**Hand-over after the visit: CNC router for flat sheet**

The customer supplies complete routing stations to joinery, sign and display shops. They build the control cabinet and bring their own vacuum pump, chiller and dust extraction. From us they need the machine itself: a three-axis CNC gantry router with a six-zone vacuum table. They expect to take 200 a year.

**Work.** Travel is 1300 x 2500 x 200 mm. A 1220 x 2440 mm sheet must be held whole, and smaller pieces without the full table under suction. Blocks 180 mm thick must pass under the gantry. The table carries 4000 N spread over one section.

**Cutting.** The spindle gives 5.5 kW at 24,000 rpm and takes shanks up to 12.7 mm. Full power must be usable with cutters from 6 mm. Cutter and dust shoe weigh up to 5 kg. Rapid moves are at least 30 m/min on the level axes and 12 m/min upright.

**Site.** Floor space is 2.7 x 3.7 m with the machine at any point of its travel, and height is 2.3 m. Mass is at most 1700 kg, for the customer's forklift. Sheets are loaded by hand, so the table's face stays below 850 mm. The halls run from 5 to 35 °C, with wood dust and with plastic and aluminium chips.

**Connections.** The supply is 380 V three-phase, with 8.9 kW of motors in all. Power and signals come from the cabinet on separate plugs. The pump draws 0.8 bar below atmosphere through a hose for 1½-inch pipe. The chiller uses 8 mm tube.

**Safety.** If power fails at full speed, the machine must stop without damage and the spindle must not drop. Fingers must not reach the drives.

**Our side.** We are a steel fabrication and machining shop. No patterns, moulds or press tools will be made for this job, and portal-mill time is short, so each bed goes on that mill once.

**Design reasoning**

## What the cutter and the rapids ask for

At 5.5 kW and 24,000 rpm the spindle gives 5500 / (2π × 400) = 2.2 N m. On a 6 mm cutter that is 2.2 / 0.003 = 730 N, which each level axis must hold continuously. I estimate the moving gantry at 450 kg, of which the head with its tool is 100 kg. Both are still to be weighed.

## What moves, and what drives it

| Choice | Taken | Rejected, and why |
|---|---|---|
| Long axis | Gantry moves over a fixed bed | Moving table: 2500 of table plus 2500 of travel is 5 m, and the floor gives 3.7 m |
| Long drive | Rack and pinion | Ball screw 32 x 20: 30 m/min needs 1500 rpm, but at 2.9 m long it whips near 500 rpm |
| Gantry drive | A servo on each side | One side only: 730 N at the far end, about 1410 mm away, puts 4.0 kN sideways on blocks 260 mm apart |
| Gearing | 5:1 reducer | Pinion on the motor: 5.4 N m / 0.0239 m = 226 N, below 730 N |
| Frame | Welded box section | Cast iron: 15 mm walls make a side beam about 1.7 times as heavy, and it needs a pattern |

## Three axes from one motor size

Four 850 W servos and the spindle add up to 4 × 0.85 + 5.5 = 8.9 kW. Each servo gives 5.4 N m rated and 13.8 N m peak.

- **X and Y.** The pinion has 30 teeth at 5 mm pitch, so a motor turn moves the axis 150 / 5 = 30 mm. Rated force is 5.4 × 5 × 0.92 / 0.0239 = 1040 N per motor, and peak is 2660 N. Y has twice that. The reducer sees 63 N m at peak against its 100 N m. At 35 m/min on X the motor turns at 1170 rpm, and at 30 m/min on Y at 1000, both below its rated 1500.
- **Z.** A 25 x 10 ball screw gives 15 m/min at 1500 rpm; a 5 mm lead would need 2400 rpm for the required 12. Rated thrust is 3120 N. Slide and tool weigh about 42 kg, which is 410 N or 0.66 N m at the screw. A spring-applied brake in this motor holds them when power fails.

All axes run on size 25 rails with two blocks each.

## A beam sized by its rails

The X rails stand 176 mm apart on seats 40 mm wide, so they need 216 mm of flat face. A 150 x 250 x 8 tube with 16 mm corners has 218 mm. Between columns 1676 mm apart it sags about 0.01 mm under the head, and bends about 0.015 mm under 730 N at mid-span. Twist and the joints come on top, so stiffness at the cutter must be measured.

## Straight seats on a welded frame

Welding pulls the frames out of line. The X and Y rails and the racks therefore lie on rows of welded pads, milled after stress relief. Each pad has a 4 mm shoulder, so a rail or rack lies straight once it is pushed home. Only the pitch where two racks meet is set with a gauge. All the bed's seats face up or outward, and one set-up on the portal mill reaches them.

Each rack drive sits on a plate whose screws pass through slots in the hanger or shelf, with 3 mm of play each way. Two M6 screws in the plate's edge draw the pinion into the rack.

## A table that the cutter may touch

The table is PVC, which the machine can skim flat itself within its travel. Each of the three vacuum sections is two cemented layers: 20 mm with grooves and ports, over 10 mm with ducts. Each zone has its own hose and ball valve. The grooved field measures 1230 x 2464 mm, just over a full sheet. Foam cord in the 6 x 6 grooves seals round smaller work.

PVC grows about 0.07 mm per metre and kelvin. Over 30 K the longest section, 914 mm, grows 1.9 mm, and the gap to the next is 2 mm. The 1346 mm width grows 1.4 mm to each side, where the gap is 2 mm too. M6 screws in 10 mm holes let it move.

If one 80 x 100 x 6 cross member took all 4000 N at its middle, it would see about 24 MPa and sag 0.3 mm.

## Stopping at the ends

Limit switches trip 1 mm or more beyond the travel, and buffers stand 41 mm beyond it on Y and 26 mm on X. At 35 m/min the gantry would bring ½ × 450 × 0.583² = 76 J without power, plus its spinning rotors. I estimate 48 J for each of two buffers with the head in the middle, and about 55 J for the nearer one with it at one end, which is all that a buffer is rated for. Both Y servo drives therefore hold the rapids to 30 m/min. The buffers then take 48 × (30/35)² = 35 J each, or the nearer one 55 × (30/35)² = 40 J, which leaves 15 J in hand. On X the head brings ½ × 100 × 0.583² = 17 J and its rotor about 10 J, against 55 J for its one buffer. On Z, rubber rings in metal stops meet the ball nut. There the rotor at 1500 rpm brings about 16 J and the slide 1 J, besides its weight. The rings have no energy rating yet, so this must be worked out before release, and larger rings fitted if they fall short.

## Materials and processes at 200 a year

| Pieces | Material | Process and what it asks |
|---|---|---|
| Bed, legs, columns, beam | S235 box section | Sawn, welded, stress relieved; joint faces and seats milled afterwards |
| Hangers, foot plates, tabs, flanges | S235 plate | Laser-cut; threads cut after welding, or before it on the hangers |
| Carriage, slide, shelf, spindle clamps | 6061-T6 | Milled from plate or bar; light, as they move |
| Covers, trays, hood | DC01 sheet, 2 and 3 mm | Laser-cut and bent, powder coated; no press tool |
| Table sections | PVC sheet | Routed |
| T-slot strips | 6061-T6 | Milled from solid bar, as an extruded profile would need a die of its own; five of 600 mm a side spare the portal mill, at the cost of more machine time. A straight bar in the slot lines them up while they are screwed down |
| Posts, pinion washers | S235 bar | Turned |

Rails, racks, reducers, servos, ball screw, spindle, chains, valves and buffers are bought.

## Keeping dust out and lines apart

Along the table, sheet guards roof the Y rails, and their upturned lips hold back chips. Bellows cover the beam's front and top. Milled guards surround the pinions.

Power and signals enter one terminal box through separate conduits, and a partition runs between them past the terminals. Drag chains of radius 125, 100 and 150 mm lead on to the gantry, the head and the spindle. The encoder leads run uncut from plug to motor. A hand pump oils all twelve blocks and the ball nut.

## Order of building, and reaching it later

1. Weld, relieve, mill and paint the bed; fit rails, racks and edge angles.
2. Set the legs on their blocks, fit their drives and set the mesh.
3. Fit the terminal box and table, then the beam with its rails.
4. Hang the carriage; add the Z screw, slide and spindle.
5. Fit the bellows, lay the chains with their lines, then fit hood and covers.

With its door off, the hood draws off sideways and every line stays connected. Table screws lie under rubber caps, so one section can be changed alone.

## Check against the brief

| Target | Verdict |
|---|---|
| Travel 1300 x 2500 x 200 | Met, with 26, 41 and 6 mm more before the buffers |
| Full sheet, six zones | Met by size; holding force to be tested |
| 180 mm under the gantry | Met, 219 mm over the table's 1346 mm width; over a 180 mm block the cutter may stand out 42 mm at most |
| 4000 N on a section | Steel met, 24 MPa against a yield of 235; sag of the PVC to be tested |
| 5.5 kW, 24,000 rpm, 12.7 mm shanks | Met with an ER25 spindle, whose collets go up to 16 mm |
| 730 N with a 6 mm cutter | Met: X 1040 N, Y 2080 N |
| Tool 5 kg | Met: it is in the 410 N that Z lifts with 3120 N |
| 30 and 12 m/min | Met: Y 30, X 35, Z 15 |
| 2.7 x 3.7 m floor | Met: 2.31 m wide, about 2.42 with conduits stowed; 3.31 m long with the gantry at the rear; the fence leaves nobody room to stand inside, so loading sheets by hand from outside, through its gate, is to be worked out and tried |
| Height 2.3 m | Met, 2.08 m with the slide up |
| Mass 1700 kg | About 1400 kg estimated; to be weighed |
| Table below 850 mm | Met, 750 |
| 5 to 35 °C, dust | Growth met; sealing to be tested |
| 380 V, 8.9 kW; plugs, pump and chiller connections | Met: two plugs, a 48.3 mm pipe and unions for 8 mm tube |
| Power failure | Met on X and Y by the sums with Y held to 30 m/min, where a buffer takes at most 40 J of its 55 J; not yet shown for the Z rings; buffers and brake to be tested |
| Fingers kept from the drives | Not met at the open Y racks; guards fitted elsewhere, reach to be tested |

**Weak spots**
- The Y buffers have their 15 J in hand only while both Y servo drives are limited to 1000 rpm. Those drives sit in the customer's cabinet, so the limit goes to the customer with the list of connections.
- The Y racks are open, and all racks are greased by hand. A finger on a Y rack lies in the gantry's path, so the machine must stand inside a fence, within the 2.7 x 3.7 m, whose gate unlocks only once all axes and the spindle stand still, and they must restart only from outside it. Still to be worked out are the fence's height and panels, a gate that lets a full sheet in with only about 0.2 m left round the machine, and how its lock and the sensing of standstill join the customer's cabinet.
- The collet nut stops 22 mm above the table, so a cutter must stand out further than that to cut through.
- The conduits are stowed in loops for delivery. The upper loop stands in the gantry's way and must be laid on the floor before any axis moves.

I haven't yet put the fence into the model that follows, and I won't release it until it is in.

design.py (build123d, millimetres) builds the pieces and their assembly, and ends with product, the parts list, where each made piece names the folder of its shop programs. Its other words: bodies: what moves as one, the first standing still; joins: how the copies of a body hold; joints: a tree, each at 0 in the pose drawn; loose: taken away before the rest moves; couples: gears, screws, belts and cables; cables: drawn only; order: each copy with the way it comes from, and how far; show: about six seconds of the product at work; slings: cloth or cord fast to two bodies; carries: the load of its use; yearly: how many are made in a year; spec: the ratings, loads, sizes and flows of such a product; drives: what moves each axis; tools: tool points with their payload; unit: two parts of one bought reducer or screw. Part 1 of 5:

FILE: design.py
"""Moving-gantry CNC router, 1300 x 2500 x 200, with a six-zone vacuum table and a 5.5 kW spindle."""

import math
from collections import defaultdict
from contextlib import contextmanager

from build123d import *


# ---------------------------------------------------------------- sizes
X_TRAVEL, Y_TRAVEL, Z_TRAVEL = 1300, 2500, 200
HEAD_X = X_TRAVEL / 2
Y_AHEAD, Z_ABOVE = 1030, 20  # travel left towards the front, and upward
Y_BEHIND, Z_BELOW = Y_TRAVEL - Y_AHEAD, Z_TRAVEL - Z_ABOVE
# Beyond each end of travel come the limit switch and then the buffer. From full speed, with 10 ms of delay, Y brakes in 18, X in 15 and Z in 6, which ends on its buffer.
TRIP, Y_OVERRUN, X_OVERRUN, Z_OVERRUN = 1, 41, 26, 6
SWITCH_SIGHT = 4  # a switch answers to an edge that is still this far from its axis, at most
TARGET_OFF = TRIP + SWITCH_SIGHT
SHEET, BEND_R, HEAVY_SHEET = 2, 2, 3
EDGE_BREAK = 0.3  # on the cut edges that a hand meets

PITCH = {3: 0.5, 4: 0.7, 5: 0.8, 6: 1, 8: 1.25, 10: 1.5, 12: 1.75, 20: 2.5}
CORE = {3: 2.5, 4: 3.3, 5: 4.2, 6: 5, 8: 6.8, 10: 8.5, 12: 10.2, 20: 17.5}
CLEAR = {3: 3.4, 4: 4.5, 5: 5.5, 6: 6.6, 8: 9, 10: 11, 12: 13.5}
COUNTERBORE = {5: 9.5, 6: 11, 8: 15}
CAP_HEAD = {3: (5.5, 2.5), 4: (7, 3), 5: (8.5, 4), 6: (10, 5), 8: (13, 6), 12: (18, 10)}  # ISO 4762: head, key
BUTTON_HEAD = {4: (7.6, 2.5), 5: (9.5, 3), 6: (10.5, 4), 8: (14, 5), 10: (17.5, 6)}  # ISO 7380
G1, G1_PITCH, G_QUARTER, G_QUARTER_PITCH = 33.25, 2.309, 13.16, 1.337  # ISO 228 pipe threads
PIN_D, PIN_L, PIN_TIGHT, PIN_EASY, PIN_PILOT = 6, 20, 5.97, 6.02, 5.8  # ISO 2338 pin, its two reamed fits, and the drill before the reamer

# Size 25 profile rail with HGH25CA blocks
RAIL_W, RAIL_H, RAIL_PITCH = 23, 22, 60
BLOCK_W, BLOCK_L, GUIDE_H, BLOCK_HOLES, BLOCK_THREAD = 48, 84, 40, 35, 8
Y_RAIL_L, X_RAIL_L, Z_RAIL_L = 2980, 1660, 520
# Each rail and rack lies against a milled shoulder. The blocks of each axis's master rail lie against one flank of their groove, the others clear of both
SHOULDER, SUNK, MASTER_ROOM, WIDE_ROOM = 4, 4, 0.4, 1
MASTER_GROOVE = (-BLOCK_W / 2, BLOCK_W / 2 + MASTER_ROOM)  # the flanks, from the rail's middle; the first is on the side of the rail's shoulder
WIDE_GROOVE = (-BLOCK_W / 2 - WIDE_ROOM, BLOCK_W / 2 + WIDE_ROOM)
# The welded seats are rows of pads, milled in line on the portal mill
Y_SEAT_PITCH, X_SEAT_PITCH, SEAT_GAP = 600, 420, 24
NIPPLE_L, NIPPLE_DOWN = 10, 9

# Rack drive, alike on both sides of Y and on X
MODULE, TEETH, TOOTH_PITCH, BACKLASH = 1.5, 30, 5, 0.2
PINION_R = TEETH * TOOTH_PITCH / (2 * math.pi)
HELIX = math.acos(MODULE * math.pi / TOOTH_PITCH)
SHAFT_OUT, COLLAR_OUT, SHAFT_THREAD = 46, 10, 19
PINION_W, PINION_OUT = 24, SHAFT_OUT + 0.5  # past the shaft's end, so that the washer clamps it
RACK, RACK_L, RACK_HOLE_PITCH, RACK_PINS = 20, 1400, 100, (-500, 500)
RACK_OUT, RACK_SEAT_W, RACK_SEAT_T = PINION_OUT + 2, 25, 9.5  # reducer face to the rack's seat, and the seat as milled
RACK_END_SPAN = RACK_L - 2 * RACK_PINS[1]
RACK_BACK = 8  # from its screws to its back
RACK_HOLE_UP = PINION_R + RACK - MODULE - RACK_BACK
SERVO_SQ, SERVO_PILOT, SERVO_PCD, SERVO_L, BRAKE_L, SERVO_SHAFT = 130, 110, 145, 137, 36, 19
REDUCER_D, REDUCER_L, REDUCER_PILOT, REDUCER_PCD, REDUCER_SHAFT = 90, 130, 68, 80, 22
PILOT_DEPTH, PINION_HOLE = 6, 54
SHROUD_W, SHROUD_H, SHROUD_SPAN, SHROUD_GAP, SHROUD_SEAT = 100, 37, (-38, 17), 58, 10  # it runs 6 clear of the tube's raw wall
SHROUD_SCREWS = [(side * 42, 0) for side in (-1, 1)]
DRIVE_PLATE_W, DRIVE_PLATE_T, DRIVE_PLATE_UP, DRIVE_PLATE_DOWN = 210, 15, 100, 45
DRIVE_SCREWS, SLOT_PLAY = [(side * 78, v) for side in (-1, 1) for v in (-30, 80)], 3
WASHER_D, WASHER_T, WASHER_SINK = 28, 5, 2.24 * 8  # the head of its ISO 10642 M8 screw lies flush
DRAW_SCREWS, DRAW_FACE, FORK_T, FORK_W = (-30, 30), 120, 20, 100
BUFFER_D, BUFFER_TIP, BUFFER_L = 40, 25, 30  # takes 55 J in 11 mm, at 10 kN; the gantry at full speed brings each of its two 35 J, or the nearer one 40 J with the head at one end
DOG, DOG_L, DOG_HOLES, SWITCH_L, SHORT_SWITCH_L, SWITCH_GAP = 20, 60, (-18, 18), 70, 45, 2

# Welded bed
BED_Z, BED_FRONT, BED_L = 720, 12, 3188
SIDE_W, SIDE_H, SIDE_WALL, SIDE_X, SIDE_Z = 120, 200, 8, 680, 520
BED_MID, BED_OUT, SIDE_TOP = BED_FRONT + BED_L / 2, SIDE_X + SIDE_W / 2, SIDE_Z + SIDE_H / 2
TUBE_W, TUBE_H, TUBE_WALL = 80, 100, 6
CROSS_L, CROSS_PITCH, CROSS_CAP_T = 1280, 415, 10
CROSS_Y = [105 + k * CROSS_PITCH for k in range(8)]
LEG, LEG_WALL, LEG_PLATE_Z, LEG_PLATE_T = 120, 6, 50, 20
LEG_Z = LEG_PLATE_Z + LEG_PLATE_T
LEG_PITCH = (BED_L - LEG) / 2
LEG_Y = [BED_MID + k * LEG_PITCH for k in (-1, 0, 1)]
TIE_Z = (150, 360)
TIE_FRONT = LEG_Y[0] - TUBE_W / 2
Y_RAIL_X, Y_RAIL_MID, Y_RACK_MID, SEAT_W, Y_SEAT_T = 700, 1640, 1540, 40, 19.5
Y_RACKS = (Y_RACK_MID - RACK_L / 2, Y_RACK_MID + RACK_L / 2)
ANGLE, ANGLE_T, ANGLE_X = 60, 6, CROSS_L / 2 + CROSS_CAP_T
ANGLE_SCREWS, ANGLE_SCREW_DOWN = (-18, 18), 28
ARM, ARM_WALL, CAP_T = 40, 5, 4
TAB_W, TAB_H, TAB_T, TAB_Z, TAB_HOLE = 80, 66, 20, 536, 65

# Vacuum table
TABLE_W, TABLE_FRONT, TABLE_L, BASE_T, TOP_T = 1346, 20, 3000, 10, 20
TABLE_MID = TABLE_FRONT + TABLE_L / 2
ANGLE_MID = (CROSS_Y[0] + CROSS_Y[-1]) / 2
ANGLE_L = 2 * (ANGLE_MID - TABLE_FRONT)
ZONE_Y = CROSS_Y[1:6:2]
# The grooves take the user's foam cord, which is laid round the work just inside its edges; they are equally deep both ways, so that it seals at each crossing.
GROOVE, GROOVE_DEPTH, GROOVE_PITCH, GROOVE_COUNT, ZONE_X = 6, 6, (37, 38), (17, 22), 316  # pairs: lengthwise, across
FIELD = [(count - 1) * pitch for count, pitch in zip(GROOVE_COUNT, GROOVE_PITCH)]
PORT_D, PORT_DISH, PORT_Y = 30, 45, 5.5 * GROOVE_PITCH[1]  # the dish leaves room for two fingers beside the plug's grip
THROAT_D, PORT_SEAT = 24, 3  # the vacuum draws each plug onto this shoulder
DUCT_W, DUCT_DEPTH, STUB_D = 90, 5, 32  # joins the two ports of a zone
TABLE_SCREW_X, TABLE_SCREW_IN, RECESS_D, RECESS_FLOOR = (-630, 0, 630), 18, 22, 4.5
TABLE_GAP, TABLE_HOLE, TABLE_CAP_H = 2, 10, 10  # the gap all round each plate and the oversize holes let it grow by 35 K of heat
PLAIN_WASHER, TABLE_WASHER = 1.6, 3
STRIP_W, STRIP_H = 30, BASE_T + TOP_T - HEAVY_SHEET
STRIP_X = (TABLE_W + STRIP_W) / 2 + TABLE_GAP
STRIP_L, STRIP_PAIR = 600, (-150, 150)  # five strips a side, short enough to spare the portal mill
STRIP_MIDS = [k * STRIP_L for k in range(-2, 3)]
STRIP_SCREWS = [x + u for x in STRIP_MIDS for u in STRIP_PAIR]
STRIP_HOLE, STRIP_HEAD_HOLE = 6.4, 9.9  # 1.4 over shank and head of the M5 screws, as the strips butt and grow as one row, 2700 between its end screws
GUARD_KNEE, GUARD_LIP, GUARD_SLOPE = 737, 31, 45  # its edge stays 6 under the table's face
MANIFOLD, MANIFOLD_WALL, MANIFOLD_L, MANIFOLD_Y = 80, 6, 1060, 830
VALVES, SOCKET_L = [-430 + 150 * k for k in range(6)], 20
INLET_D, INLET_WALL, INLET_L, INLET_AT = 48.3, 3.2, 70, 450

# Front cladding
FRONT_W, FRONT_R, FRONT_RETURN = 1500, 25, 96
BAND_Z, PANEL_Z = 485, 25
BAND_H, PANEL_H, PANEL_MID = BED_Z - BAND_Z, BAND_Z - PANEL_Z, (BAND_Z + PANEL_Z) / 2
FRONT_SCREW_X, BAND_SCREW_Z, PANEL_SCREW_Z = 675, (527, 678), (79, 431)
NOSE_W, NOSE_OUT, NOSE_SCREW_X, NOSE_SCREW_Z = 646, 60, 270, 128
CHEEK_T, CHEEK_SCREWS, PANEL_POST_X = 20, (-160, 0, 160), 304
COVER_POST, PANEL_POST = (24, TIE_FRONT + NOSE_OUT - SHEET, 10, 22), (18, TIE_FRONT - SHEET, 6, 14)  # diameter, length, thread, its depth

# Gantry
COVER_Y, COVER_DEPTH, COVER_IN, COVER_W, COVER_TOP, COVER_FACET = 1280, 280, 955, 160, 1365, 25
GANTRY_MID = COVER_Y + COVER_DEPTH / 2
FOOT_Z = SIDE_TOP + Y_SEAT_T + GUIDE_H
FOOT_T, FOOT_SUNK, FOOT_L, FOOT_IN, FOOT_OUT = 25, 6, 376, 667, 1045
FOOT_LOW = FOOT_Z - FOOT_SUNK
FOOT_TOP, BOX_SCREW_Z = FOOT_LOW + FOOT_T, FOOT_LOW + FOOT_T / 2
Y_BLOCKS = (-130, 130)
Y_DRIVE_X, Y_DRIVE_Y, Y_DRIVE_Z = BED_OUT + RACK_SEAT_T + RACK_OUT, 1340, FOOT_Z - DRAW_FACE
HANGER_L, HANGER_DOWN, HANGER_T, HANGER_SUNK = 390, 90, 25, 3
HANGER_IN = Y_DRIVE_X - HANGER_SUNK
HANGER_OUT = HANGER_IN + HANGER_T
HANGER_SEAT_W, HANGER_SEAT_UP, HANGER_SEAT_R = DRIVE_PLATE_W + 6, DRIVE_PLATE_UP + SLOT_PLAY + 2, 8
Y_SWITCH_Y, Y_SWITCH_Z, Y_OILER_Y, Y_OILER_Z = 1565, 495, 1510, 650
Y_ARM_SCREWS = [(HANGER_IN + 9, y) for y in (1535, 1580)]
BOX_IN, BOX_OUT, BOX_Z, BOX_FACET, BOX_SCREWS = 823, 1140, 465, 35, (834, 937)
COLUMN, COLUMN_WALL, COLUMN_X, GUSSET_T = 150, 8, 838, 12
BEAM_W, BEAM_H, BEAM_WALL, BEAM_L, BEAM_Y, BEAM_Z = 150, 250, 8, 1970, 1460, 1120
BEAM_FRONT, BEAM_BACK = BEAM_Y - BEAM_W / 2, BEAM_Y + BEAM_W / 2
BEAM_LOW, BEAM_TOP = BEAM_Z - BEAM_H / 2, BEAM_Z + BEAM_H / 2
PAD_T, FLANGE_IN, FLANGE_OUT, FLANGE_L = 19, 128, 112, 190
JOINT_Z = BEAM_LOW - PAD_T
FLANGE_BOLTS = [(u, v) for u in (-108, 94) for v in (-70, 70)]
FLANGE_DOWELS, DOWEL_D, DOWEL_SEAT = [(-108, 0), (94, 0)], 10, 9.97
WAY_D, WAY_X, CROSSING_D, CROSSING_Z = 90, 860, 60, 1165  # cable way through column and beam
LINER_T, LINER_LIP, SLEEVE_D, SLEEVE_L = 2, 3, WAY_D + 0.6, 49  # rubber lines every edge of it
END_PLATE_T, X_SEAT_T, X_RAIL_Z = 6, 18.5, (BEAM_Z - 88, BEAM_Z + 88)
X_BUFFER_Z, DIAPHRAGM_X = 1293, COLUMN_X - (COLUMN - COLUMN_WALL) / 2
DIAPHRAGM_PLAY = 3  # under the beam's bore each way, so that it slides into a raw EN 10219 tube
BELLOWS_Y, BELLOWS_LOW, BELLOWS_TOP, PLEATS, PLEAT_DEPTH, FRAME_T = 1290, 979, 1338, 45, 20, 2
FRAME_W, RACK_COVER_Z, RACK_COVER_SCREW_Z, RACK_COVER_PITCH = 36, 1300, 1215, 450
FRAME_SCREWS, FRAME_EAR = [(1385, 1352), (1465, 1352)], 16  # in ears above the cloth
FRAME_STUD, STUD_NECK, STUD_GRIP = (1318.5, 1003), 5.5, 2.5  # the frame's slotted foot slides down over it
TRAY_SCREW_Y, TRAY_LUGS = 1348, (-300, 300)
TRIM_X, TRIM_W, TRIM_PROUD, TRIM_SCREW_Z = 1022, 70, 25, (744, 918)
TRIM_KNEE_Z, TRIM_TIP_X, TRIM_TIP_Z = (995, 962), 1153, (1046, 1116)
SPACER_D, SPACER_WALL, INNER_COVER_T = 16, 3, 8
PUMP_Z, PUMP_HOLES = 900, (-42, 42)

# Head
HEAD_W, CARRIAGE_T, CARRIAGE_Z, CARRIAGE_H = 210, 54, 995, 555
CARRIAGE_BACK = BEAM_FRONT - X_SEAT_T - GUIDE_H + SUNK
CARRIAGE_TOP = CARRIAGE_Z + CARRIAGE_H
CHANNEL_W, CHANNEL_FLOOR, SUPPORT_W = 94, 25, 88
SUPPORT_GROOVE = (-SUPPORT_W / 2, SUPPORT_W / 2 + MASTER_ROOM)  # the foot of the channel; its left flank lines up the screw's supports and stops
X_BLOCKS, Z_RAIL_X, Z_RAIL_MID, Z_BLOCKS = (-75, 75), 70, 1258, (1255, 1412)
X_DRIVE_Y, SHELF_Z = CARRIAGE_BACK + DRAW_FACE, BEAM_TOP + RACK_SEAT_T + RACK_OUT
SHELF_SCREWS, X_SWITCH, X_ARM_SCREWS = (-90, -15, 15, 90), (82, 1510), [(-84, 1518), (-64, 1518)]
RIB_T, RIB_L, RIB_H, RIB_FRONT_SCREWS, RIB_FOOT_SCREWS = 15, 160, 200, (40, 170), (30, 110)
RIB_X, RIB_Z, RIB_HOOD_SCREWS = (HEAD_W - RIB_T) / 2, SHELF_Z + FORK_T, [(35, 120), (90, 50)]
BALL_SCREW_D, LEAD, SUPPORT_AXIS, SUPPORT_HOLES, SUPPORT_GRIP = 25, 10, 34, 35, 41.5  # 2510 screw in BK20 and BF20 blocks
SCREW_Y = CARRIAGE_BACK - CHANNEL_FLOOR - SUPPORT_AXIS
FIXED_Z, FIXED_L, FIXED_ROWS, FLOATING_Z, FLOATING_L = 1433, 35, (8, 27), 1000, 26
NUT_D, NUT_SEAT_W, NUT_SEAT_Z, NUT_SEAT_H = 40, 86, 1310, 50
NUT_HOLES = [(25.5 * math.cos(math.radians(a)), 25.5 * math.sin(math.radians(a))) for a in (-45, 0, 45, 135, 180, 225)]
NUT_SEAT_SCREWS = [(side * 34, NUT_SEAT_Z + up) for side in (-1, 1) for up in (12, 38)]
NUT_SEAT_PINS = [(side * 34, NUT_SEAT_Z + NUT_SEAT_H / 2) for side in (-1, 1)]
NUT_L, NUT_FLANGE, NUT_NIPPLE = 85, 12, 29
NUT_TOP = NUT_SEAT_Z + NUT_SEAT_H + NUT_FLANGE
Z_STOP_T, Z_STOP_BORE, Z_STOP_FRONT, Z_BUFFER_D, Z_BUFFER_L, Z_BUFFER_SUNK = 25, 27, 25, 38, 15, 5
Z_STOP_GAP = Z_OVERRUN + Z_BUFFER_L - Z_BUFFER_SUNK
Z_STOPS = (NUT_TOP - NUT_L - Z_BELOW - Z_STOP_GAP, NUT_TOP + Z_ABOVE + Z_STOP_GAP)  # their faces; on the lower one the collet nut is still 6 over the table
Z_SWITCH_X, Z_SWITCHES = 32, (NUT_SEAT_Z + NUT_SEAT_H + Z_ABOVE + TARGET_OFF, NUT_SEAT_Z - Z_BELOW - TARGET_OFF)
X_OILER_Z, Z_OILER_Z, OIL_TEE_Z, DOWNCOMERS, DOWNCOMER_BACK = 1096, 1408, 1355, (-4.5, 4.5), 6  # oil line and switch lead run down the carriage's back
MOTOR_PLATE_T, MOTOR_PLATE_SCREWS = 20, [(side * 84, y) for side in (-1, 1) for y in (1293, 1317)]
MOTOR_PLATE_PINS = [(side * 62, 1305) for side in (-1, 1)]
SLIDE_W, SLIDE_T, SLIDE_Z, SLIDE_H, SLIDE_R = 214, 30, 1110, 345, 4
SLIDE_BACK = CARRIAGE_BACK - CARRIAGE_T - GUIDE_H + SUNK
SPINDLE_D, SPINDLE_OUT, TOOL_Z, SPINDLE_TOP = 125, 70, 952, 1300
SPINDLE_Y = SLIDE_BACK - SLIDE_T - SPINDLE_OUT
CLAMP_W, CLAMP_H, CLAMP_WALL, CLAMP_EAR, CLAMP_GAP = 160, 80, 11, 42, 2
CLAMP_Z = (1116, Z_BLOCKS[0] - CLAMP_H / 2)  # the upper clamp stands right over the lower Z blocks
CLAMP_SCREWS = [(side * 71, up) for side in (-1, 1) for up in (15, 65)]
SADDLE_W, SADDLE_FOOT, SADDLE_SCREW_X, CLAMP_FILLET = 212, 21, 97.5, 10.5
SADDLE_SCREWS = [(side * SADDLE_SCREW_X, up) for side in (-1, 1) for up in (10, 70)]
SADDLE_PINS = [(side * SADDLE_SCREW_X, CLAMP_H / 2) for side in (-1, 1)]
PIN_SLOT_PLAY = 0.5  # the left pin places the saddle; the right one stands in a level slot and only keeps it from turning
GUARD_FRONT, GUARD_FACET, GUARD_TOP, GUARD_HEM = 1035, 47, 1466, (1163, 1136, 1103)
GUARD_SCREW_Z = (1205, 1350)
HOOD = [(1180, 1498), (1180, 1727), (1204, 1754), (1510, 1754), (1672, 1605), (1672, 1342)]  # y, z from the front round to the back
HOOD_W, HOOD_STEP_Y, HOOD_SCREW_Y = HEAD_W + 0.6, 1310, 1230
ROOF_SLOT, HOOD_LUG, HOOD_LUG_T, HOOD_LUG_Y, HOOD_LUG_Z = (68, 46), 20, 6, 1470, 1570

# Drag chains: width, height, inner width, inner height, pitch
WIDE_CHAIN, NARROW_CHAIN = (95, 42, 79, 30, 62), (58, 36, 40, 25, 46)
BRACKET_T, BRACKET_HOLE_BACK, BRACKET_HOLE_IN, BRACKET_TAIL, GRIP_T = 4, 22, 17, 40, 10
Y_CHAIN_R, Y_CHAIN_FIXED, Y_CHAIN_BEND, Y_CHAIN_MOVING = 125, 1745, 2361, 1565
X_CHAIN_R, X_CHAIN_Y = 100, 1615
X_CHAIN_FIXED, X_CHAIN_BEND, X_CHAIN_MOVING = -75, -125, HEAD_X - 75
Z_CHAIN_R, Z_CHAIN_Y, Z_CHAIN_FIXED, Z_CHAIN_BEND, Z_CHAIN_MOVING = 150, 1225, 1715, 1903, 1440
POST_T, POST_SCREWS = 6, (-18, 18)
Y_CHAIN_Z = Y_DRIVE_Z - HANGER_DOWN - POST_T - BRACKET_T - WIDE_CHAIN[1] / 2 - Y_CHAIN_R
X_CHAIN_Z = RIB_Z - BRACKET_T - WIDE_CHAIN[1] / 2 - X_CHAIN_R
POST_Y = Z_CHAIN_Y + Z_CHAIN_R - NARROW_CHAIN[1] / 2 - BRACKET_T - POST_T
WIDE_HOLES = [side * (WIDE_CHAIN[0] / 2 - BRACKET_HOLE_IN) for side in (-1, 1)]
NARROW_HOLES = [side * (NARROW_CHAIN[0] / 2 - BRACKET_HOLE_IN) for side in (-1, 1)]
TRAY_W, Y_TRAY_H, X_TRAY_H, ARM_PITCH = 116, 65, 30, 400
UNIONS, UNION_UP = (-185, -145), 48  # the coolant enters through the Y tray's wall, clear of the terminals
Y_ARMS = [Y_CHAIN_FIXED - BRACKET_HOLE_BACK + k * ARM_PITCH for k in range(4)]
X_ARMS = [X_CHAIN_FIXED + BRACKET_HOLE_BACK + k * ARM_PITCH for k in range(-2, 3)]
Y_ARM_TOP = Y_CHAIN_Z - Y_CHAIN_R - WIDE_CHAIN[1] / 2 - BRACKET_T - SHEET
X_ARM_TOP = X_CHAIN_Z - X_CHAIN_R - WIDE_CHAIN[1] / 2 - BRACKET_T - SHEET

# Terminal box on the bed, where the lines from the cabinet end
JUNCTION_W, JUNCTION_L, JUNCTION_H, JUNCTION_Y, JUNCTION_ARMS = 230, 360, 110, 1300, (-140, 150)
JUNCTION_LID_SCREWS, GLANDS, GLAND_D, GLAND_UP = (-120, 120), (-74, 40), 50, 55  # glands: signals, power
BOARD_W, BOARD_L, BOARD_T, BOARD_AT, BOARD_UP = 60, 90, 1.6, (-73, 0), 10
BOARD_HOLES = [(u, v) for u in (-25, 25) for v in (-40, 18)]
STANDOFF_D, CLINCH_D = 4.2, 6.4
BOARD_PLUGS = [11.5 * k for k in range(-2, 3)]
TERMINALS_AT, TERMINAL_HOLES, LID_SCREW_DOWN = (39, 0), (-62, 62), 12
PARTITION_X, PARTITION_SPAN, PARTITION_H = -38, (-174, 60), 104
BOSS_L, LUG_L, LUG_T, HEAD_EARTH = 15, 20, 1, (90, 1255)

# Each line keeps its lane in the chains: across, and towards the inside of the bend. The coolant runs between signals and power
POWER_D, BRAKE_LEAD_D, ENCODER_D, SPINDLE_LEAD_D, WATER_D, SWITCH_LEAD_D, EARTH_D, OIL_D = 10, 12, 7, 13, 8, 4.5, 5, 4
SERVO_LANES = {"y right": ((29, -7), (-27, -7)), "y left": ((2, 7), (-27, 7)), "x": ((2, -7), (-19, -7)), "z": ((15, 7), (-19, 7))}  # power, encoder
SPINDLE_LANE, WATER_LANES, EARTH_LANE, BED_EARTH_LANE, OIL_LANE = (15, -7), ((-9, -7), (-9, 7)), (26, 7), (34, 7), (33, 0)
SWITCH_LANES = {name: (-35, 5 * k) for k, name in enumerate(("y right", "z top", "z foot", "x", "y left"), -2)}
Z_WATER_LANES, Z_OIL_LANE = (-13, 13), (-8, -9)  # in the Z chain: across, and towards the outside

EAST, WEST, BACK, FRONT, UP, DOWN = (Vector(v) for v in ((1, 0, 0), (-1, 0, 0), (0, 1, 0), (0, -1, 0), (0, 0, 1), (0, 0, -1)))
SIDES = (1, -1)


# ---------------------------------------------------------------- features
def brick(x, y, z, mode=Mode.ADD):
    """A block between the limits x, y and z."""
    with Locations(tuple(sum(span) / 2 for span in (x, y, z))):
        Box(*(abs(span[1] - span[0]) for span in (x, y, z)), mode=mode)


def rod(points, way, d, length, mode=Mode.ADD):
    """Cylinders that start at the points and run along way."""
    with Locations(*[Plane(p, z_dir=way).location for p in points]):
        Cylinder(d / 2, length, align=(Align.CENTER, Align.CENTER, Align.MIN), mode=mode)


def drill(points, way, d, depth):
    rod(points, way, d, depth, Mode.SUBTRACT)


def tap(points, way, m, depth):
    """Blind tapped holes; the core hole runs three pitches further."""
    drill(points, way, m, depth)
    drill(points, way, CORE[m], depth + 3 * PITCH[m])


def pin_seat(points, way):
    """Blind reamed holes for half a pin; the drill runs 3 further."""
    depth = PIN_L / 2 + 2
    drill(points, way, PIN_TIGHT, depth)
    drill(points, way, PIN_PILOT, depth + 3)


def counterbore(points, way, m, through, head=None):
    drill(points, way, CLEAR[m], through)
    drill(points, way, COUNTERBORE[m], head or m + 1)


def prism(plane, corners, amount, mode=Mode.ADD, r=0):
    """A polygon on the plane, its corners rounded by r, extruded."""
    with BuildSketch(plane) as outline:
        with BuildLine():
            FilletPolyline(*corners, radius=r, close=True) if r else Polyline(*corners, close=True)
        make_face()
    extrude(outline.sketch, amount, dir=plane.z_dir, mode=mode)


def oblong(x, y):
    return [(x[0], y[0]), (x[1], y[0]), (x[1], y[1]), (x[0], y[1])]


def hexagon(z, across, height, mode=Mode.ADD):
    with BuildSketch(Plane.XY.offset(z)) as outline:
        RegularPolygon(across / 2, 6, major_radius=False)
    extrude(outline.sketch, height, mode=mode)


def turned(profile, mode=Mode.ADD):
    """A profile of (radius, z) revolved about z."""
    with BuildSketch(Plane.XZ) as outline:
        with BuildLine():
            Polyline(*profile, close=True)
        make_face()
    revolve(outline.sketch, Axis.Z, mode=mode)


def box_tube(plane, w, h, wall, length):
    """Cold-formed hollow section to EN 10219, from the plane on."""
    with BuildSketch(plane) as section:
        RectangleRounded(w, h, 2 * wall)
        RectangleRounded(w - 2 * wall, h - 2 * wall, wall, mode=Mode.SUBTRACT)
    extrude(section.sketch, length)


def rounded_corner(before, corner, after, r):
    """Start, middle and end of the arc that rounds a corner, and the directions in and out."""
    a, b = (corner - before).normalized(), (after - corner).normalized()
    half = math.radians(a.get_angle(b)) / 2
    middle = corner + (b - a).normalized() * r * (1 / math.cos(half) - 1)
    return corner - a * r * math.tan(half), middle, corner + b * r * math.tan(half), a, b


def folded(plane, corners, width, t=SHEET, r=BEND_R):
    """Sheet bent to a line of corners, with the metal on the line's left; r is the inside radius."""
    points = [Vector(*c) for c in corners]
    left = lambda way: Vector(-way.Y, way.X).normalized() * t
    near, far = points[0], points[0] + left(points[1] - points[0])
    with BuildSketch(plane) as section:
        with BuildLine():
            Line(near, far)
            for before, corner, after in zip(points, points[1:], points[2:]):
                outside = (corner - before).cross(after - corner).Z > 0
                start, middle, end, a, b = rounded_corner(before, corner, after, r + t * outside)
                Line(near, start)
                Line(far, start + left(a))
                ThreePointArc(start, middle, end)
                ThreePointArc(start + left(a), middle + left(a + b), end + left(b))
                near, far = end, end + left(b)
            Polyline(near, points[-1], points[-1] + left(points[-1] - points[-2]), far)
        make_face()
    extrude(section.sketch, width, dir=plane.z_dir)


def flange(a, b, height, mitre=0):
    """A flange bent up square from the edge a to b of a sheet on z = 0; the sheet lies left of that edge."""
    a, b = Vector(*a), Vector(*b)
    along, length, outer = (b - a).normalized(), (b - a).length, BEND_R + SHEET
    out = along.cross(UP)
    folded(Plane(b, x_dir=out, z_dir=-along), [(-1, 0), (outer, 0), (outer, outer + 1)], length)
    web = [(0, outer + 1), (length, outer + 1), (length, height), (mitre, height)]
    prism(Plane(a + out * BEND_R, x_dir=along, z_dir=out), web, SHEET)


def break_edges(sheet, size, where=lambda middle: True):
    """Chamfers both sides of a sheet's cut outline, running on round its bends; a size of 0 leaves it as the laser cuts it."""
    def is_sharp(edge):
        a, b = (face.normal_at(edge @ 0.5) for face in sheet.faces() if edge in face.edges())
        return a.get_angle(b) > 45

    if size:
        chamfer([edge for edge in sheet.edges().filter_by(GeomType.LINE) if edge.length > 2 * HEAVY_SHEET and where(edge @ 0.5) and is_sharp(edge)], size)


def spaced(length, pitch):
    """As many places at that pitch as fit a length, about its middle."""
    count = math.ceil(length / pitch)
    return [(k - (count - 1) / 2) * pitch for k in range(count)]


def square(u, v, side):
    return [(u + i * side / 2, v + j * side / 2) for i in (-1, 1) for j in (-1, 1)]


def level(spots, z):
    return [(u, v, z) for u, v in spots]


SERVO_HOLES, REDUCER_HOLES = square(0, 0, SERVO_PCD / math.sqrt(2)), square(0, 0, REDUCER_PCD / math.sqrt(2))
Y_DOGS = (Y_SWITCH_Y - Y_AHEAD - TARGET_OFF - DOG_L / 2, Y_SWITCH_Y + Y_BEHIND + TARGET_OFF + DOG_L / 2)
X_DOGS = [X_SWITCH[0] + side * (X_TRAVEL / 2 + TARGET_OFF + DOG_L / 2) for side in SIDES]
OILER_HOLES = (-26, 26)


# ---------------------------------------------------------------- bed weldment
def make_side_beam():
    with BuildPart() as beam:
        box_tube(Plane.XZ.offset(-BED_L / 2), SIDE_W, SIDE_H, SIDE_WALL, BED_L)
        drill([(SIDE_W / 2, y + v - BED_MID, Y_SWITCH_Z - SIDE_Z) for y in Y_DOGS for v in DOG_HOLES], WEST, 5, SIDE_W)  # both walls, for either side
    return beam.part


def make_cross_member():
    with BuildPart() as member:
        box_tube(Plane.YZ.offset(-CROSS_L / 2), TUBE_W, TUBE_H, TUBE_WALL, CROSS_L)
        drill([(x, side * TABLE_SCREW_IN, TUBE_H / 2) for x in TABLE_SCREW_X for side in SIDES], DOWN, 6, TUBE_WALL)
    return member.part


def make_cross_cap():
    """Closes a cross member, and takes the screws of the edge angle."""
    with BuildPart() as cap:
        with BuildSketch():
            RectangleRounded(TUBE_W - TUBE_WALL, TUBE_H - TUBE_WALL, 1.5 * TUBE_WALL)
            with Locations((0, -TUBE_H / 4)):
                Circle(11 / 2, mode=Mode.SUBTRACT)  # vent
        extrude(amount=CROSS_CAP_T)
        drill([(u, TUBE_H / 2 - ANGLE_SCREW_DOWN, CROSS_CAP_T) for u in ANGLE_SCREWS], DOWN, 8, CROSS_CAP_T)
    return cap.part


def make_leg():
    height = SIDE_Z - SIDE_H / 2 - LEG_Z
    with BuildPart() as leg:
        box_tube(Plane.XY, LEG, LEG, LEG_WALL, height)
        drill([(-LEG / 2, 0, height / 2)], EAST, 7, LEG_WALL)  # vent
    return leg.part


def tie(length):
    with BuildPart() as tube:
        box_tube(Plane.YZ.offset(-length / 2), TUBE_W, TUBE_H, TUBE_WALL, length)
        drill([(0, 0, -TUBE_H / 2)], UP, 7, TUBE_WALL)  # vent
    return tube.part


def make_cross_tie():
    return tie(2 * SIDE_X - LEG)


def make_long_tie():
    return tie(LEG_PITCH - LEG)


def make_leg_plate():
    with BuildPart() as plate:
        with BuildSketch():
            RectangleRounded(LEG, LEG, 2 * LEG_WALL)
        extrude(amount=LEG_PLATE_T)
        Hole(20 / 2)  # M20
    return plate.part


def seat(span, across, thick, datum, pitch):
    """A pad along x with a row of M6 holes on y = 0, and a shoulder from y = datum on."""
    ends = ((SEAT_GAP - span) / 2, (span - SEAT_GAP) / 2)
    with BuildPart() as pad:
        brick(ends, across, (0, thick))
        brick(ends, (datum, across[1]), (thick, thick + SHOULDER))
        drill([(x, 0, thick) for x in spaced(span, pitch)], DOWN, 6, thick)  # the drill's run-out in the tube's wall is left off
    return pad.part


def rail_seat(span, thick):
    return seat(span, (-SEAT_W / 2, SEAT_W / 2), thick, RAIL_W / 2, RAIL_PITCH)


def rack_seat(span):
    return seat(span, (-RACK_BACK, RACK_SEAT_W - RACK_BACK), RACK_SEAT_T, RACK_BACK, RACK_HOLE_PITCH)


def make_y_rail_seat():
    return rail_seat(Y_SEAT_PITCH, Y_SEAT_T)


def make_rack_end_seat():
    with BuildPart() as pad:
        add(rack_seat(RACK_END_SPAN))
        drill([(0, 0, RACK_SEAT_T)], DOWN, PIN_TIGHT, RACK_SEAT_T)
    return pad.part


def make_rack_middle_seat():
    return rack_seat(RACK_L - 2 * RACK_END_SPAN)


ANGLE_HOLES = [(y + u - ANGLE_MID, ANGLE_T, ANGLE_SCREW_DOWN) for y in CROSS_Y for u in ANGLE_SCREWS]


def make_edge_angle():
    """Carries the table's edge strip, and is screwed on once the rail is set; a key reaches the gantry's inner block screws through its larger holes."""
    access = [side * (GANTRY_MID + v + end * BLOCK_HOLES / 2 - ANGLE_MID) for side in SIDES for v in Y_BLOCKS for end in SIDES]
    with BuildPart() as angle:
        corners = [(0, 0), (ANGLE, 0), (ANGLE, ANGLE_T), (ANGLE_T, ANGLE_T), (ANGLE_T, ANGLE), (0, ANGLE)]
        prism(Plane.YZ.offset(-ANGLE_L / 2), corners, ANGLE_L)
        drill(ANGLE_HOLES, FRONT, CLEAR[8], ANGLE_T)
        drill([(side * (TABLE_MID + x - ANGLE_MID), STRIP_X - ANGLE_X, 0) for side in SIDES for x in STRIP_SCREWS], UP, 5, ANGLE_T)  # for either side
        drill([(x, Y_RAIL_X - BLOCK_HOLES / 2 - ANGLE_X, 0) for x in access], UP, COUNTERBORE[6], ANGLE_T)
    return angle.part


def make_front_plate():
    """Closes the side beam and takes the cladding's screws."""
    thick = BED_FRONT - SHEET
    with BuildPart() as plate:
        prism(Plane.XY, oblong((-50, 50), (0, BED_Z - 20 - LEG_Z)), thick, r=5)
        drill([(0, z - LEG_Z, thick) for z in BAND_SCREW_Z + PANEL_SCREW_Z], DOWN, 8, thick)
    return plate.part


def make_rear_cap():
    with BuildPart() as cap:
        with BuildSketch():
            RectangleRounded(SIDE_W - SIDE_WALL, SIDE_H - SIDE_WALL, 1.5 * SIDE_WALL)
            with Locations((0, 25 - SIDE_H / 2)):
                Circle(7 / 2, mode=Mode.SUBTRACT)  # vent
        extrude(amount=CAP_T)
    return cap.part


def make_stop_tab():
    """Stands out from the bed and carries a buffer for the gantry."""
    with BuildPart() as tab:
        prism(Plane.XY, oblong((0, TAB_W), (-TAB_H / 2, TAB_H / 2)), TAB_T)
        fillet(tab.edges().filter_by(Axis.Z).group_by(Axis.X)[-1], 3)
        drill([(TAB_HOLE, 0, TAB_T)], DOWN, 8, TAB_T)
    return tab.part


def tray_arm(reach):
    """A short tube under a chain tray, whose middle lies reach from the weld."""
    with BuildPart() as arm:
        box_tube(Plane.YZ, ARM, ARM, ARM_WALL, reach + TRAY_W / 2)
        drill([(reach + u, 0, ARM / 2) for u in WIDE_HOLES], DOWN, 5, ARM_WALL)
    return arm.part


def make_y_tray_arm():
    return tray_arm(WAY_X - SIDE_X - TUBE_W / 2)


def post(d, length, m, depth):
    """A welded stand-off, tapped in its free end."""
    with BuildPart() as stud:
        Cylinder(d / 2, length, align=(Align.CENTER, Align.CENTER, Align.MIN))
        chamfer(stud.edges().sort_by(Axis.Z)[-1], 1)
        tap([(0, 0, length)], DOWN, m, depth)
    return stud.part


def make_cover_post():
    return post(*COVER_POST)


def make_panel_post():
    return post(*PANEL_POST)


def make_manifold():
    """Six valve ports on the inner side, the pump's inlet on the outer, a G1/4 gauge port on top."""
    with BuildPart() as tube:
        box_tube(Plane.XZ.offset(-MANIFOLD_L / 2), MANIFOLD, MANIFOLD, MANIFOLD_WALL, MANIFOLD_L)
        drill([(MANIFOLD / 2, y, 0) for y in VALVES], WEST, 26, MANIFOLD_WALL)
        drill([(-MANIFOLD / 2, INLET_AT, 0)], EAST, 42, MANIFOLD_WALL)
        drill([(0, INLET_AT, MANIFOLD / 2)], DOWN, G_QUARTER, MANIFOLD_WALL)
    return tube.part


def make_manifold_cap():
    with BuildPart() as cap:
        with BuildSketch():
            RectangleRounded(MANIFOLD - MANIFOLD_WALL, MANIFOLD - MANIFOLD_WALL, 1.5 * MANIFOLD_WALL)
        extrude(amount=CAP_T)
    return cap.part


def make_inlet_pipe():
    """1 1/2 inch pipe, for the pump's hose."""
    with BuildPart() as pipe:
        with BuildSketch():
            Circle(INLET_D / 2)
            Circle(INLET_D / 2 - INLET_WALL, mode=Mode.SUBTRACT)
        extrude(amount=INLET_L)
    return pipe.part


def make_switch_dog():
    with BuildPart() as dog:
        Box(DOG_L, DOG, DOG, align=(Align.CENTER, Align.CENTER, Align.MIN))
        counterbore([(x, 0, DOG) for x in DOG_HOLES], DOWN, 5, DOG, 8)
    return dog.part


# ---------------------------------------------------------------- table
ZONE_SPAN = (TABLE_GAP / 2 - CROSS_PITCH, CROSS_PITCH - TABLE_GAP / 2)
FRONT_SPAN, TAIL_SPAN = (TABLE_FRONT - ZONE_Y[0], ZONE_SPAN[1]), (TABLE_GAP / 2, TABLE_FRONT + TABLE_L - CROSS_Y[6])
TAIL_SCREWS = [(x, y) for x in TABLE_SCREW_X for y in (TABLE_SCREW_IN, CROSS_PITCH - TABLE_SCREW_IN)]
ZONE_SCREWS = TAIL_SCREWS + [(x, TABLE_SCREW_IN - CROSS_PITCH) for x in TABLE_SCREW_X]
PORTS = [(side * ZONE_X, end * PORT_Y) for side in SIDES for end in SIDES]
STUBS = [(side * ZONE_X, -PORT_Y) for side in SIDES]


def base_plate(span, screws, zones=True):
    """The table's lower layer, with a duct under each zone."""
    with BuildPart() as plate:
        brick((-TABLE_W / 2, TABLE_W / 2), span, (0, BASE_T))
        with Locations(*level(screws, BASE_T)):
            CounterBoreHole(TABLE_HOLE / 2, RECESS_D / 2, BASE_T - RECESS_FLOOR)
        if zones:
            with BuildSketch(Plane.XY.offset(BASE_T)):
                with Locations((ZONE_X, 0), (-ZONE_X, 0)):
                    SlotCenterToCenter(2 * PORT_Y, DUCT_W, rotation=90)
            extrude(amount=-DUCT_DEPTH, mode=Mode.SUBTRACT)
            drill(level(STUBS, BASE_T), DOWN, STUB_D, BASE_T)
    return plate.part


def top_plate(span, screws, zones=True):
    """The table's upper layer: two fields of grooves, each with two ports. Capped holes lead to the screws, so that a section can be changed."""
    with BuildPart() as plate:
        brick((-TABLE_W / 2, TABLE_W / 2), span, (0, TOP_T))
        drill(level(screws, TOP_T), DOWN, RECESS_D, TOP_T)
        if zones:
            with Locations(*level(PORTS, TOP_T)):
                CounterBoreHole(THROAT_D / 2, PORT_D / 2, TOP_T - PORT_SEAT)
            drill(level(PORTS, TOP_T), DOWN, PORT_DISH, GROOVE_DEPTH)
            with BuildSketch(Plane.XY.offset(TOP_T)):
                with Locations((ZONE_X, 0), (-ZONE_X, 0)), GridLocations(GROOVE_PITCH[0], 0, GROOVE_COUNT[0], 1):
                    SlotCenterToCenter(FIELD[1], GROOVE, rotation=90)
            extrude(amount=-GROOVE_DEPTH, mode=Mode.SUBTRACT)
            with Locations((ZONE_X, 0, TOP_T), (-ZONE_X, 0, TOP_T)), GridLocations(0, GROOVE_PITCH[1], 1, GROOVE_COUNT[1]):
                Box(FIELD[0], GROOVE, 2 * GROOVE_DEPTH, mode=Mode.SUBTRACT)
    return plate.part


def make_front_base_plate():
    return base_plate(FRONT_SPAN, ZONE_SCREWS)


def make_zone_base_plate():
    return base_plate(ZONE_SPAN, ZONE_SCREWS)


def make_tail_base_plate():
    return base_plate(TAIL_SPAN, TAIL_SCREWS, zones=False)


def make_front_top_plate():
    return top_plate(FRONT_SPAN, ZONE_SCREWS)


def make_zone_top_plate():
    return top_plate(ZONE_SPAN, ZONE_SCREWS)


def make_tail_top_plate():
    return top_plate(TAIL_SPAN, TAIL_SCREWS, zones=False)


STRIP_LIP, STRIP_FLOOR, STRIP_SOLE = 20, 13, 4  # drawn up to the lips, a DIN 508 M8 nut stays 1 under the face
STRIP_HALF = [(STRIP_W / 2, 0), (STRIP_W / 2, STRIP_H), (5, STRIP_H), (5, STRIP_LIP), (9, STRIP_LIP), (9, STRIP_FLOOR)]  # width and recess of a DIN 650 slot of 10
STRIP_OUTLINE = STRIP_HALF + [(-u, v) for u, v in reversed(STRIP_HALF)]


def make_t_slot_strip():
    """Milled from solid bar. Its screws sink below the slot's floor, so that a T-nut slides from end to end of the row."""
    with BuildPart() as strip:
        prism(Plane.YZ.offset(-STRIP_L / 2), STRIP_OUTLINE, STRIP_L)
        drill([(x, 0, STRIP_FLOOR) for x in STRIP_PAIR], DOWN, STRIP_HEAD_HOLE, STRIP_FLOOR - STRIP_SOLE)
        drill([(x, 0, STRIP_SOLE) for x in STRIP_PAIR], DOWN, STRIP_HOLE, STRIP_SOLE)
    return strip.part


def make_edge_guard(edge=EDGE_BREAK):
    """Roofs the Y rail and rack, and keeps the chips on the table."""
    knee, slope = GUARD_KNEE - STRIP_X, math.radians(GUARD_SLOPE)
    tip = (knee + GUARD_LIP * math.cos(slope), GUARD_LIP * math.sin(slope))
    with BuildPart() as guard:
        folded(Plane.YZ.offset(-TABLE_L / 2), [(1 - STRIP_W / 2, 0), (knee, 0), tip], TABLE_L, HEAVY_SHEET, HEAVY_SHEET)
        break_edges(guard, edge, where=lambda middle: middle.Y > 0)  # the strip covers its inner edge
        drill([(x, 0, 0) for x in STRIP_SCREWS], UP, CLEAR[6], HEAVY_SHEET)
    return guard.part


# ---------------------------------------------------------------- front cladding
def make_front_band(edge=EDGE_BREAK):
    half = FRONT_W / 2
    with BuildPart() as band:
        folded(Plane.XY, [(-half, FRONT_RETURN), (-half, 0), (half, 0), (half, FRONT_RETURN)], BAND_H - 1, r=FRONT_R - SHEET)
        break_edges(band, edge)
        drill([(side * FRONT_SCREW_X, 0, z - BAND_Z - 0.5) for side in SIDES for z in BAND_SCREW_Z], BACK, CLEAR[8], SHEET)
    return band.part


def make_band_top():
    """Closes the band up to the table's edge."""
    with BuildPart() as strip:
        with BuildSketch():
            RectangleRounded(FRONT_W - 2 * SHEET, FRONT_RETURN, FRONT_R - SHEET, align=(Align.CENTER, Align.MIN))
            Rectangle(FRONT_W, TABLE_FRONT - SHEET - 0.5, align=(Align.CENTER, Align.MIN), mode=Mode.INTERSECT)
        extrude(amount=SHEET)
    return strip.part


def make_front_panel(edge=EDGE_BREAK):
    """Alike above and below its middle, so that it serves both sides."""
    half, height = FRONT_W / 2, PANEL_H - 1
    with BuildPart() as panel:
        folded(Plane.XY.offset(-height / 2), [(PANEL_POST_X - 14, 0), (half, 0), (half, FRONT_RETURN)], height, r=FRONT_R - SHEET)
        break_edges(panel, edge)
        drill([(FRONT_SCREW_X, 0, z - PANEL_MID) for z in PANEL_SCREW_Z], BACK, CLEAR[8], SHEET)
        drill([(PANEL_POST_X, 0, z - PANEL_MID) for z in TIE_Z], BACK, CLEAR[6], SHEET)
        drill([((NOSE_W + CHEEK_T) / 2, 0, z) for z in CHEEK_SCREWS], BACK, CLEAR[6], SHEET)
    return panel.part


def make_centre_cover(edge=EDGE_BREAK):
    width = NOSE_W - 2
    with BuildPart() as cover:
        folded(Plane.YZ.offset(-width / 2), [(NOSE_OUT, PANEL_H), (0, PANEL_H), (0, 0)], width, r=NOSE_OUT - 8)
        break_edges(cover, edge)
        drill([(side * NOSE_SCREW_X, 0, NOSE_SCREW_Z - PANEL_Z) for side in SIDES], BACK, CLEAR[12], SHEET)  # oversize, to set it between the cheeks
    return cover.part


def make_cheek(edge=EDGE_BREAK):
    """x runs forward from the panel, y up."""
    with BuildPart() as cheek:
        with BuildSketch(Plane.XY.offset(-CHEEK_T / 2)) as outline:
            Rectangle(NOSE_OUT + 2, PANEL_H, align=(Align.MIN, Align.CENTER))
            fillet(outline.vertices().group_by(Axis.X)[-1].sort_by(Axis.Y)[-1], NOSE_OUT - 6)
        extrude(amount=CHEEK_T)
        break_edges(cheek, edge, where=lambda middle: middle.X > 1 and abs(middle.Z) > 1)  # its back lies on the panel
        tap([(0, v, 0) for v in CHEEK_SCREWS], EAST, 6, 13)
    return cheek.part


# ---------------------------------------------------------------- gantry legs
FOOT_BLOCK_SCREWS = [spot for v in Y_BLOCKS for spot in square(Y_RAIL_X - COLUMN_X, v, BLOCK_HOLES)]
FOOT_DRAW_SCREWS = [(Y_DRIVE_X - DRIVE_PLATE_T / 2 - COLUMN_X, Y_DRIVE_Y + u - GANTRY_MID) for u in DRAW_SCREWS]


def foot_plate(groove):
    """The groove for the Y blocks is milled into its underside once the leg is welded."""
    rail, ends = Y_RAIL_X - COLUMN_X, (-FOOT_L / 2, FOOT_L / 2)
    with BuildPart() as plate:
        prism(Plane.XY, oblong((FOOT_IN - COLUMN_X, FOOT_OUT - COLUMN_X), ends), FOOT_T, r=5)
        brick([rail + flank for flank in groove], ends, (0, FOOT_SUNK), Mode.SUBTRACT)
        drill([(WAY_X - COLUMN_X, BEAM_Y - GANTRY_MID, FOOT_T)], DOWN, WAY_D, FOOT_T)
        drill(level(FOOT_BLOCK_SCREWS + FOOT_DRAW_SCREWS, FOOT_T), DOWN, CLEAR[6], FOOT_T)
        for end in SIDES:
            tap([(x - COLUMN_X, end * FOOT_L / 2, BOX_SCREW_Z - FOOT_LOW) for x in BOX_SCREWS], FRONT * end, 5, 11)
    return plate.part


def make_foot_plate():
    return foot_plate(MASTER_GROOVE)


def make_left_foot_plate():
    with BuildPart() as plate:
        mirror(foot_plate(WIDE_GROOVE), about=Plane.YZ)
    return plate.part

def fork(down, thick=FORK_T):
    """The notch for a reducer, and the slots in which its plate is set to the mesh."""
    with BuildSketch() as openings:
        SlotCenterPoint((0, -down), (0, 0), FORK_W)
        with Locations(*DRIVE_SCREWS):
            SlotCenterToCenter(2 * SLOT_PLAY, CLEAR[8], rotation=90)
    extrude(openings.sketch, thick, mode=Mode.SUBTRACT)


HANGER_SEAT = oblong((-HANGER_SEAT_W / 2, HANGER_SEAT_W / 2), (-HANGER_DOWN - 2 * HANGER_SEAT_R, HANGER_SEAT_UP))


def make_hanger():
    """Hangs under the foot plate and carries the Y drive, whose axis is its origin; the drive's seat, z = 0, is milled once the leg is welded"""
    front, outer = GANTRY_MID - HANGER_L / 2 - Y_DRIVE_Y, HANGER_T - HANGER_SUNK
    with BuildPart() as plate:
        brick((front, front + HANGER_L), (-HANGER_DOWN, FOOT_LOW - Y_DRIVE_Z), (-HANGER_SUNK, outer))
        prism(Plane.XY.offset(-HANGER_SUNK), HANGER_SEAT, HANGER_SUNK, Mode.SUBTRACT, r=HANGER_SEAT_R)
        fork(HANGER_DOWN, outer)
        drill([(Y_SWITCH_Y - Y_DRIVE_Y, Y_SWITCH_Z - Y_DRIVE_Z, outer)], DOWN, 12, HANGER_T)  # M12 x 1
        drill([(Y_OILER_Y - Y_DRIVE_Y + u, Y_OILER_Z - Y_DRIVE_Z, outer) for u in OILER_HOLES], DOWN, 5, HANGER_T)
        tap([(y - Y_DRIVE_Y, -HANGER_DOWN, x - Y_DRIVE_X) for x, y in Y_ARM_SCREWS], BACK, 5, 13)
    return plate.part


def make_left_hanger():
    with BuildPart() as plate:
        mirror(make_hanger(), about=Plane.YZ)
    return plate.part


def make_column():
    with BuildPart() as column:
        box_tube(Plane.XY, COLUMN, COLUMN, COLUMN_WALL, JOINT_Z - PAD_T - FOOT_TOP)
        drill([(u, COLUMN / 2, PUMP_Z - FOOT_TOP) for u in PUMP_HOLES], FRONT, 6, COLUMN_WALL)
    return column.part


def make_gusset():
    with BuildPart() as gusset:
        prism(Plane.XY.offset(-GUSSET_T / 2), [(0, 0), (65, 0), (65, 8), (4, 165), (0, 165)], GUSSET_T)
    return gusset.part


def make_side_gusset():
    with BuildPart() as gusset:
        prism(Plane.XY.offset(-GUSSET_T / 2), [(0, 0), (30, 0), (30, 8), (4, 130), (0, 130)], GUSSET_T)
    return gusset.part


def make_column_flange():
    with BuildPart() as plate:
        prism(Plane.XY, oblong((-FLANGE_IN, FLANGE_OUT), (-FLANGE_L / 2, FLANGE_L / 2)), PAD_T, r=5)
        drill([(WAY_X - COLUMN_X, 0, PAD_T)], DOWN, WAY_D, PAD_T)
        drill(level(FLANGE_BOLTS, PAD_T), DOWN, CLEAR[12], PAD_T)
        drill(level(FLANGE_DOWELS, PAD_T), DOWN, DOWEL_SEAT, PAD_T)
    return plate.part


def make_inner_cover():
    """A channel on the foot plate: it closes the end cover under the beam, and its flanges take the cover's screws."""
    half, wide = COVER_DEPTH / 2 - SHEET, TRIM_X + 18 - COVER_IN
    with BuildPart() as channel:
        folded(Plane.XY, [(wide, half), (0, half), (0, -half), (wide, -half)], JOINT_Z - 6 - FOOT_TOP, t=INNER_COVER_T, r=1.5 * INNER_COVER_T)
        drill([(TRIM_X - COVER_IN, -half, z - FOOT_TOP) for z in TRIM_SCREW_Z], BACK, 8, 2 * half)
    return channel.part


# ---------------------------------------------------------------- beam
def make_beam():
    with BuildPart() as beam:
        box_tube(Plane.YZ.offset(-BEAM_L / 2), BEAM_W, BEAM_H, BEAM_WALL, BEAM_L)
        drill([(side * WAY_X, 0, -BEAM_H / 2) for side in SIDES], UP, WAY_D, BEAM_WALL)
        drill([(WAY_X, BEAM_W / 2, X_CHAIN_Z - X_CHAIN_R - BEAM_Z)], FRONT, WAY_D, BEAM_WALL)
        drill([(x + u, X_SWITCH[1] - BEAM_Y, BEAM_H / 2) for x in X_DOGS for u in DOG_HOLES], DOWN, 5, BEAM_WALL)
        drill([(x, BEAM_W / 2, RACK_COVER_SCREW_Z - BEAM_Z) for x in spaced(BEAM_L, RACK_COVER_PITCH)], FRONT, 5, BEAM_WALL)
    return beam.part


def make_diaphragm():
    """It stands on the beam's floor, and its seam bridges the play at the other three walls."""
    with BuildPart() as plate:
        with BuildSketch(Plane.XY.offset(-END_PLATE_T / 2)) as outline:
            with Locations((0, -DIAPHRAGM_PLAY / 2)):
                Rectangle(BEAM_W - 2 * BEAM_WALL - DIAPHRAGM_PLAY, BEAM_H - 2 * BEAM_WALL - DIAPHRAGM_PLAY)
            chamfer(outline.vertices(), 15)
            with Locations((0, CROSSING_Z - BEAM_Z)):
                Circle(CROSSING_D / 2, mode=Mode.SUBTRACT)
        extrude(amount=END_PLATE_T)
    return plate.part


PAD_TRAY_SCREWS = [(0, end * (BEAM_Y - TRAY_SCREW_Y)) for end in SIDES]


def make_beam_pad():
    """Its face z = PAD_T lies on the column's flange."""
    half = BEAM_Y - TRAY_SCREW_Y + 12
    with BuildPart() as plate:
        prism(Plane.XY, oblong((-FLANGE_IN, FLANGE_OUT), (-half, half)), PAD_T, r=5)
        drill([(WAY_X - COLUMN_X, 0, PAD_T)], DOWN, WAY_D, PAD_T)
        drill(level(FLANGE_BOLTS, PAD_T), DOWN, 12, PAD_T)
        drill(level(FLANGE_DOWELS, PAD_T), DOWN, DOWEL_D, PAD_T)
        drill(level(PAD_TRAY_SCREWS, PAD_T), DOWN, 6, PAD_T)
    return plate.part


def make_beam_end_plate():
    """Closes the beam and anchors the bellows; x runs backward, y up."""
    with BuildPart() as plate:
        outline = oblong((BELLOWS_Y - BEAM_Y, BEAM_W / 2 + 8), (BELLOWS_LOW - BEAM_Z, BELLOWS_TOP - BEAM_Z))
        prism(Plane.XY.offset(-END_PLATE_T / 2), outline, END_PLATE_T, r=4)
        with BuildSketch():
            for y, z in FRAME_SCREWS:
                SlotCenterPoint((y - BEAM_Y, z - BEAM_Z - FRAME_EAR / 2), (y - BEAM_Y, z - BEAM_Z), FRAME_EAR)
        extrude(amount=END_PLATE_T / 2, both=True)
        drill([(y - BEAM_Y, z - BEAM_Z, END_PLATE_T / 2) for y, z in FRAME_SCREWS + [FRAME_STUD]], DOWN, 4, END_PLATE_T)
    return plate.part


def make_x_rail_seat():
    return rail_seat(X_SEAT_PITCH, X_SEAT_T)


def make_x_stop():
    with BuildPart() as stop:
        prism(Plane.XY, oblong((0, X_BUFFER_Z + BUFFER_D / 2 - BEAM_TOP), (-25, 25)), TAB_T)
        fillet(stop.edges().filter_by(Axis.Z).group_by(Axis.X)[-1], 6)
        drill([(X_BUFFER_Z - BEAM_TOP, 0, TAB_T)], DOWN, 8, TAB_T)
    return stop.part


def make_tray_lug():
    with BuildPart() as lug:
        brick((-15, 15), (-12, BEAM_Y - TRAY_SCREW_Y), (0, PAD_T))
        drill([(0, 0, 0)], UP, 6, PAD_T)
    return lug.part


def make_x_tray_arm():
    return tray_arm(X_CHAIN_Y - BEAM_BACK)


def make_bellows_tray(edge=EDGE_BREAK):
    lip = BELLOWS_Y - 6 - TRAY_SCREW_Y
    with BuildPart() as tray:
        folded(Plane.YZ.offset(-BEAM_L / 2), [(lip, 17), (lip, 0), (14, 0)], BEAM_L, HEAVY_SHEET, HEAVY_SHEET)
        break_edges(tray, edge)
        drill([(x, 0, 0) for x in (-COLUMN_X, *TRAY_LUGS, COLUMN_X)], UP, CLEAR[6], HEAVY_SHEET)
    return tray.part


def make_rack_cover():
    """On the beam's back: it keeps fingers from the X rack, and the bellows' rear lip slides on it"""
    length, holes = BEAM_L - 4, RACK_COVER_SCREW_Z - RACK_COVER_Z
    with BuildPart() as cover:
        folded(Plane.YZ.offset(-length / 2), [(HEAVY_SHEET, holes - 14), (HEAVY_SHEET, 0), (-14, 0)], length, HEAVY_SHEET, HEAVY_SHEET)
        drill([(x, 0, holes) for x in spaced(BEAM_L, RACK_COVER_PITCH)], BACK, CLEAR[6], HEAVY_SHEET)
    return cover.part


def bellows_outline(inset, width):
    """An angle-shaped band that covers the beam's front and top; from the lower front corner, backward and up."""
    deep, high = BEAM_BACK - BELLOWS_Y, BELLOWS_TOP - BELLOWS_LOW
    inner = inset + width
    return [(inset, 0), (inner, 0), (inner, high - inner), (deep, high - inner), (deep, high - inset), (inset, high - inset)]
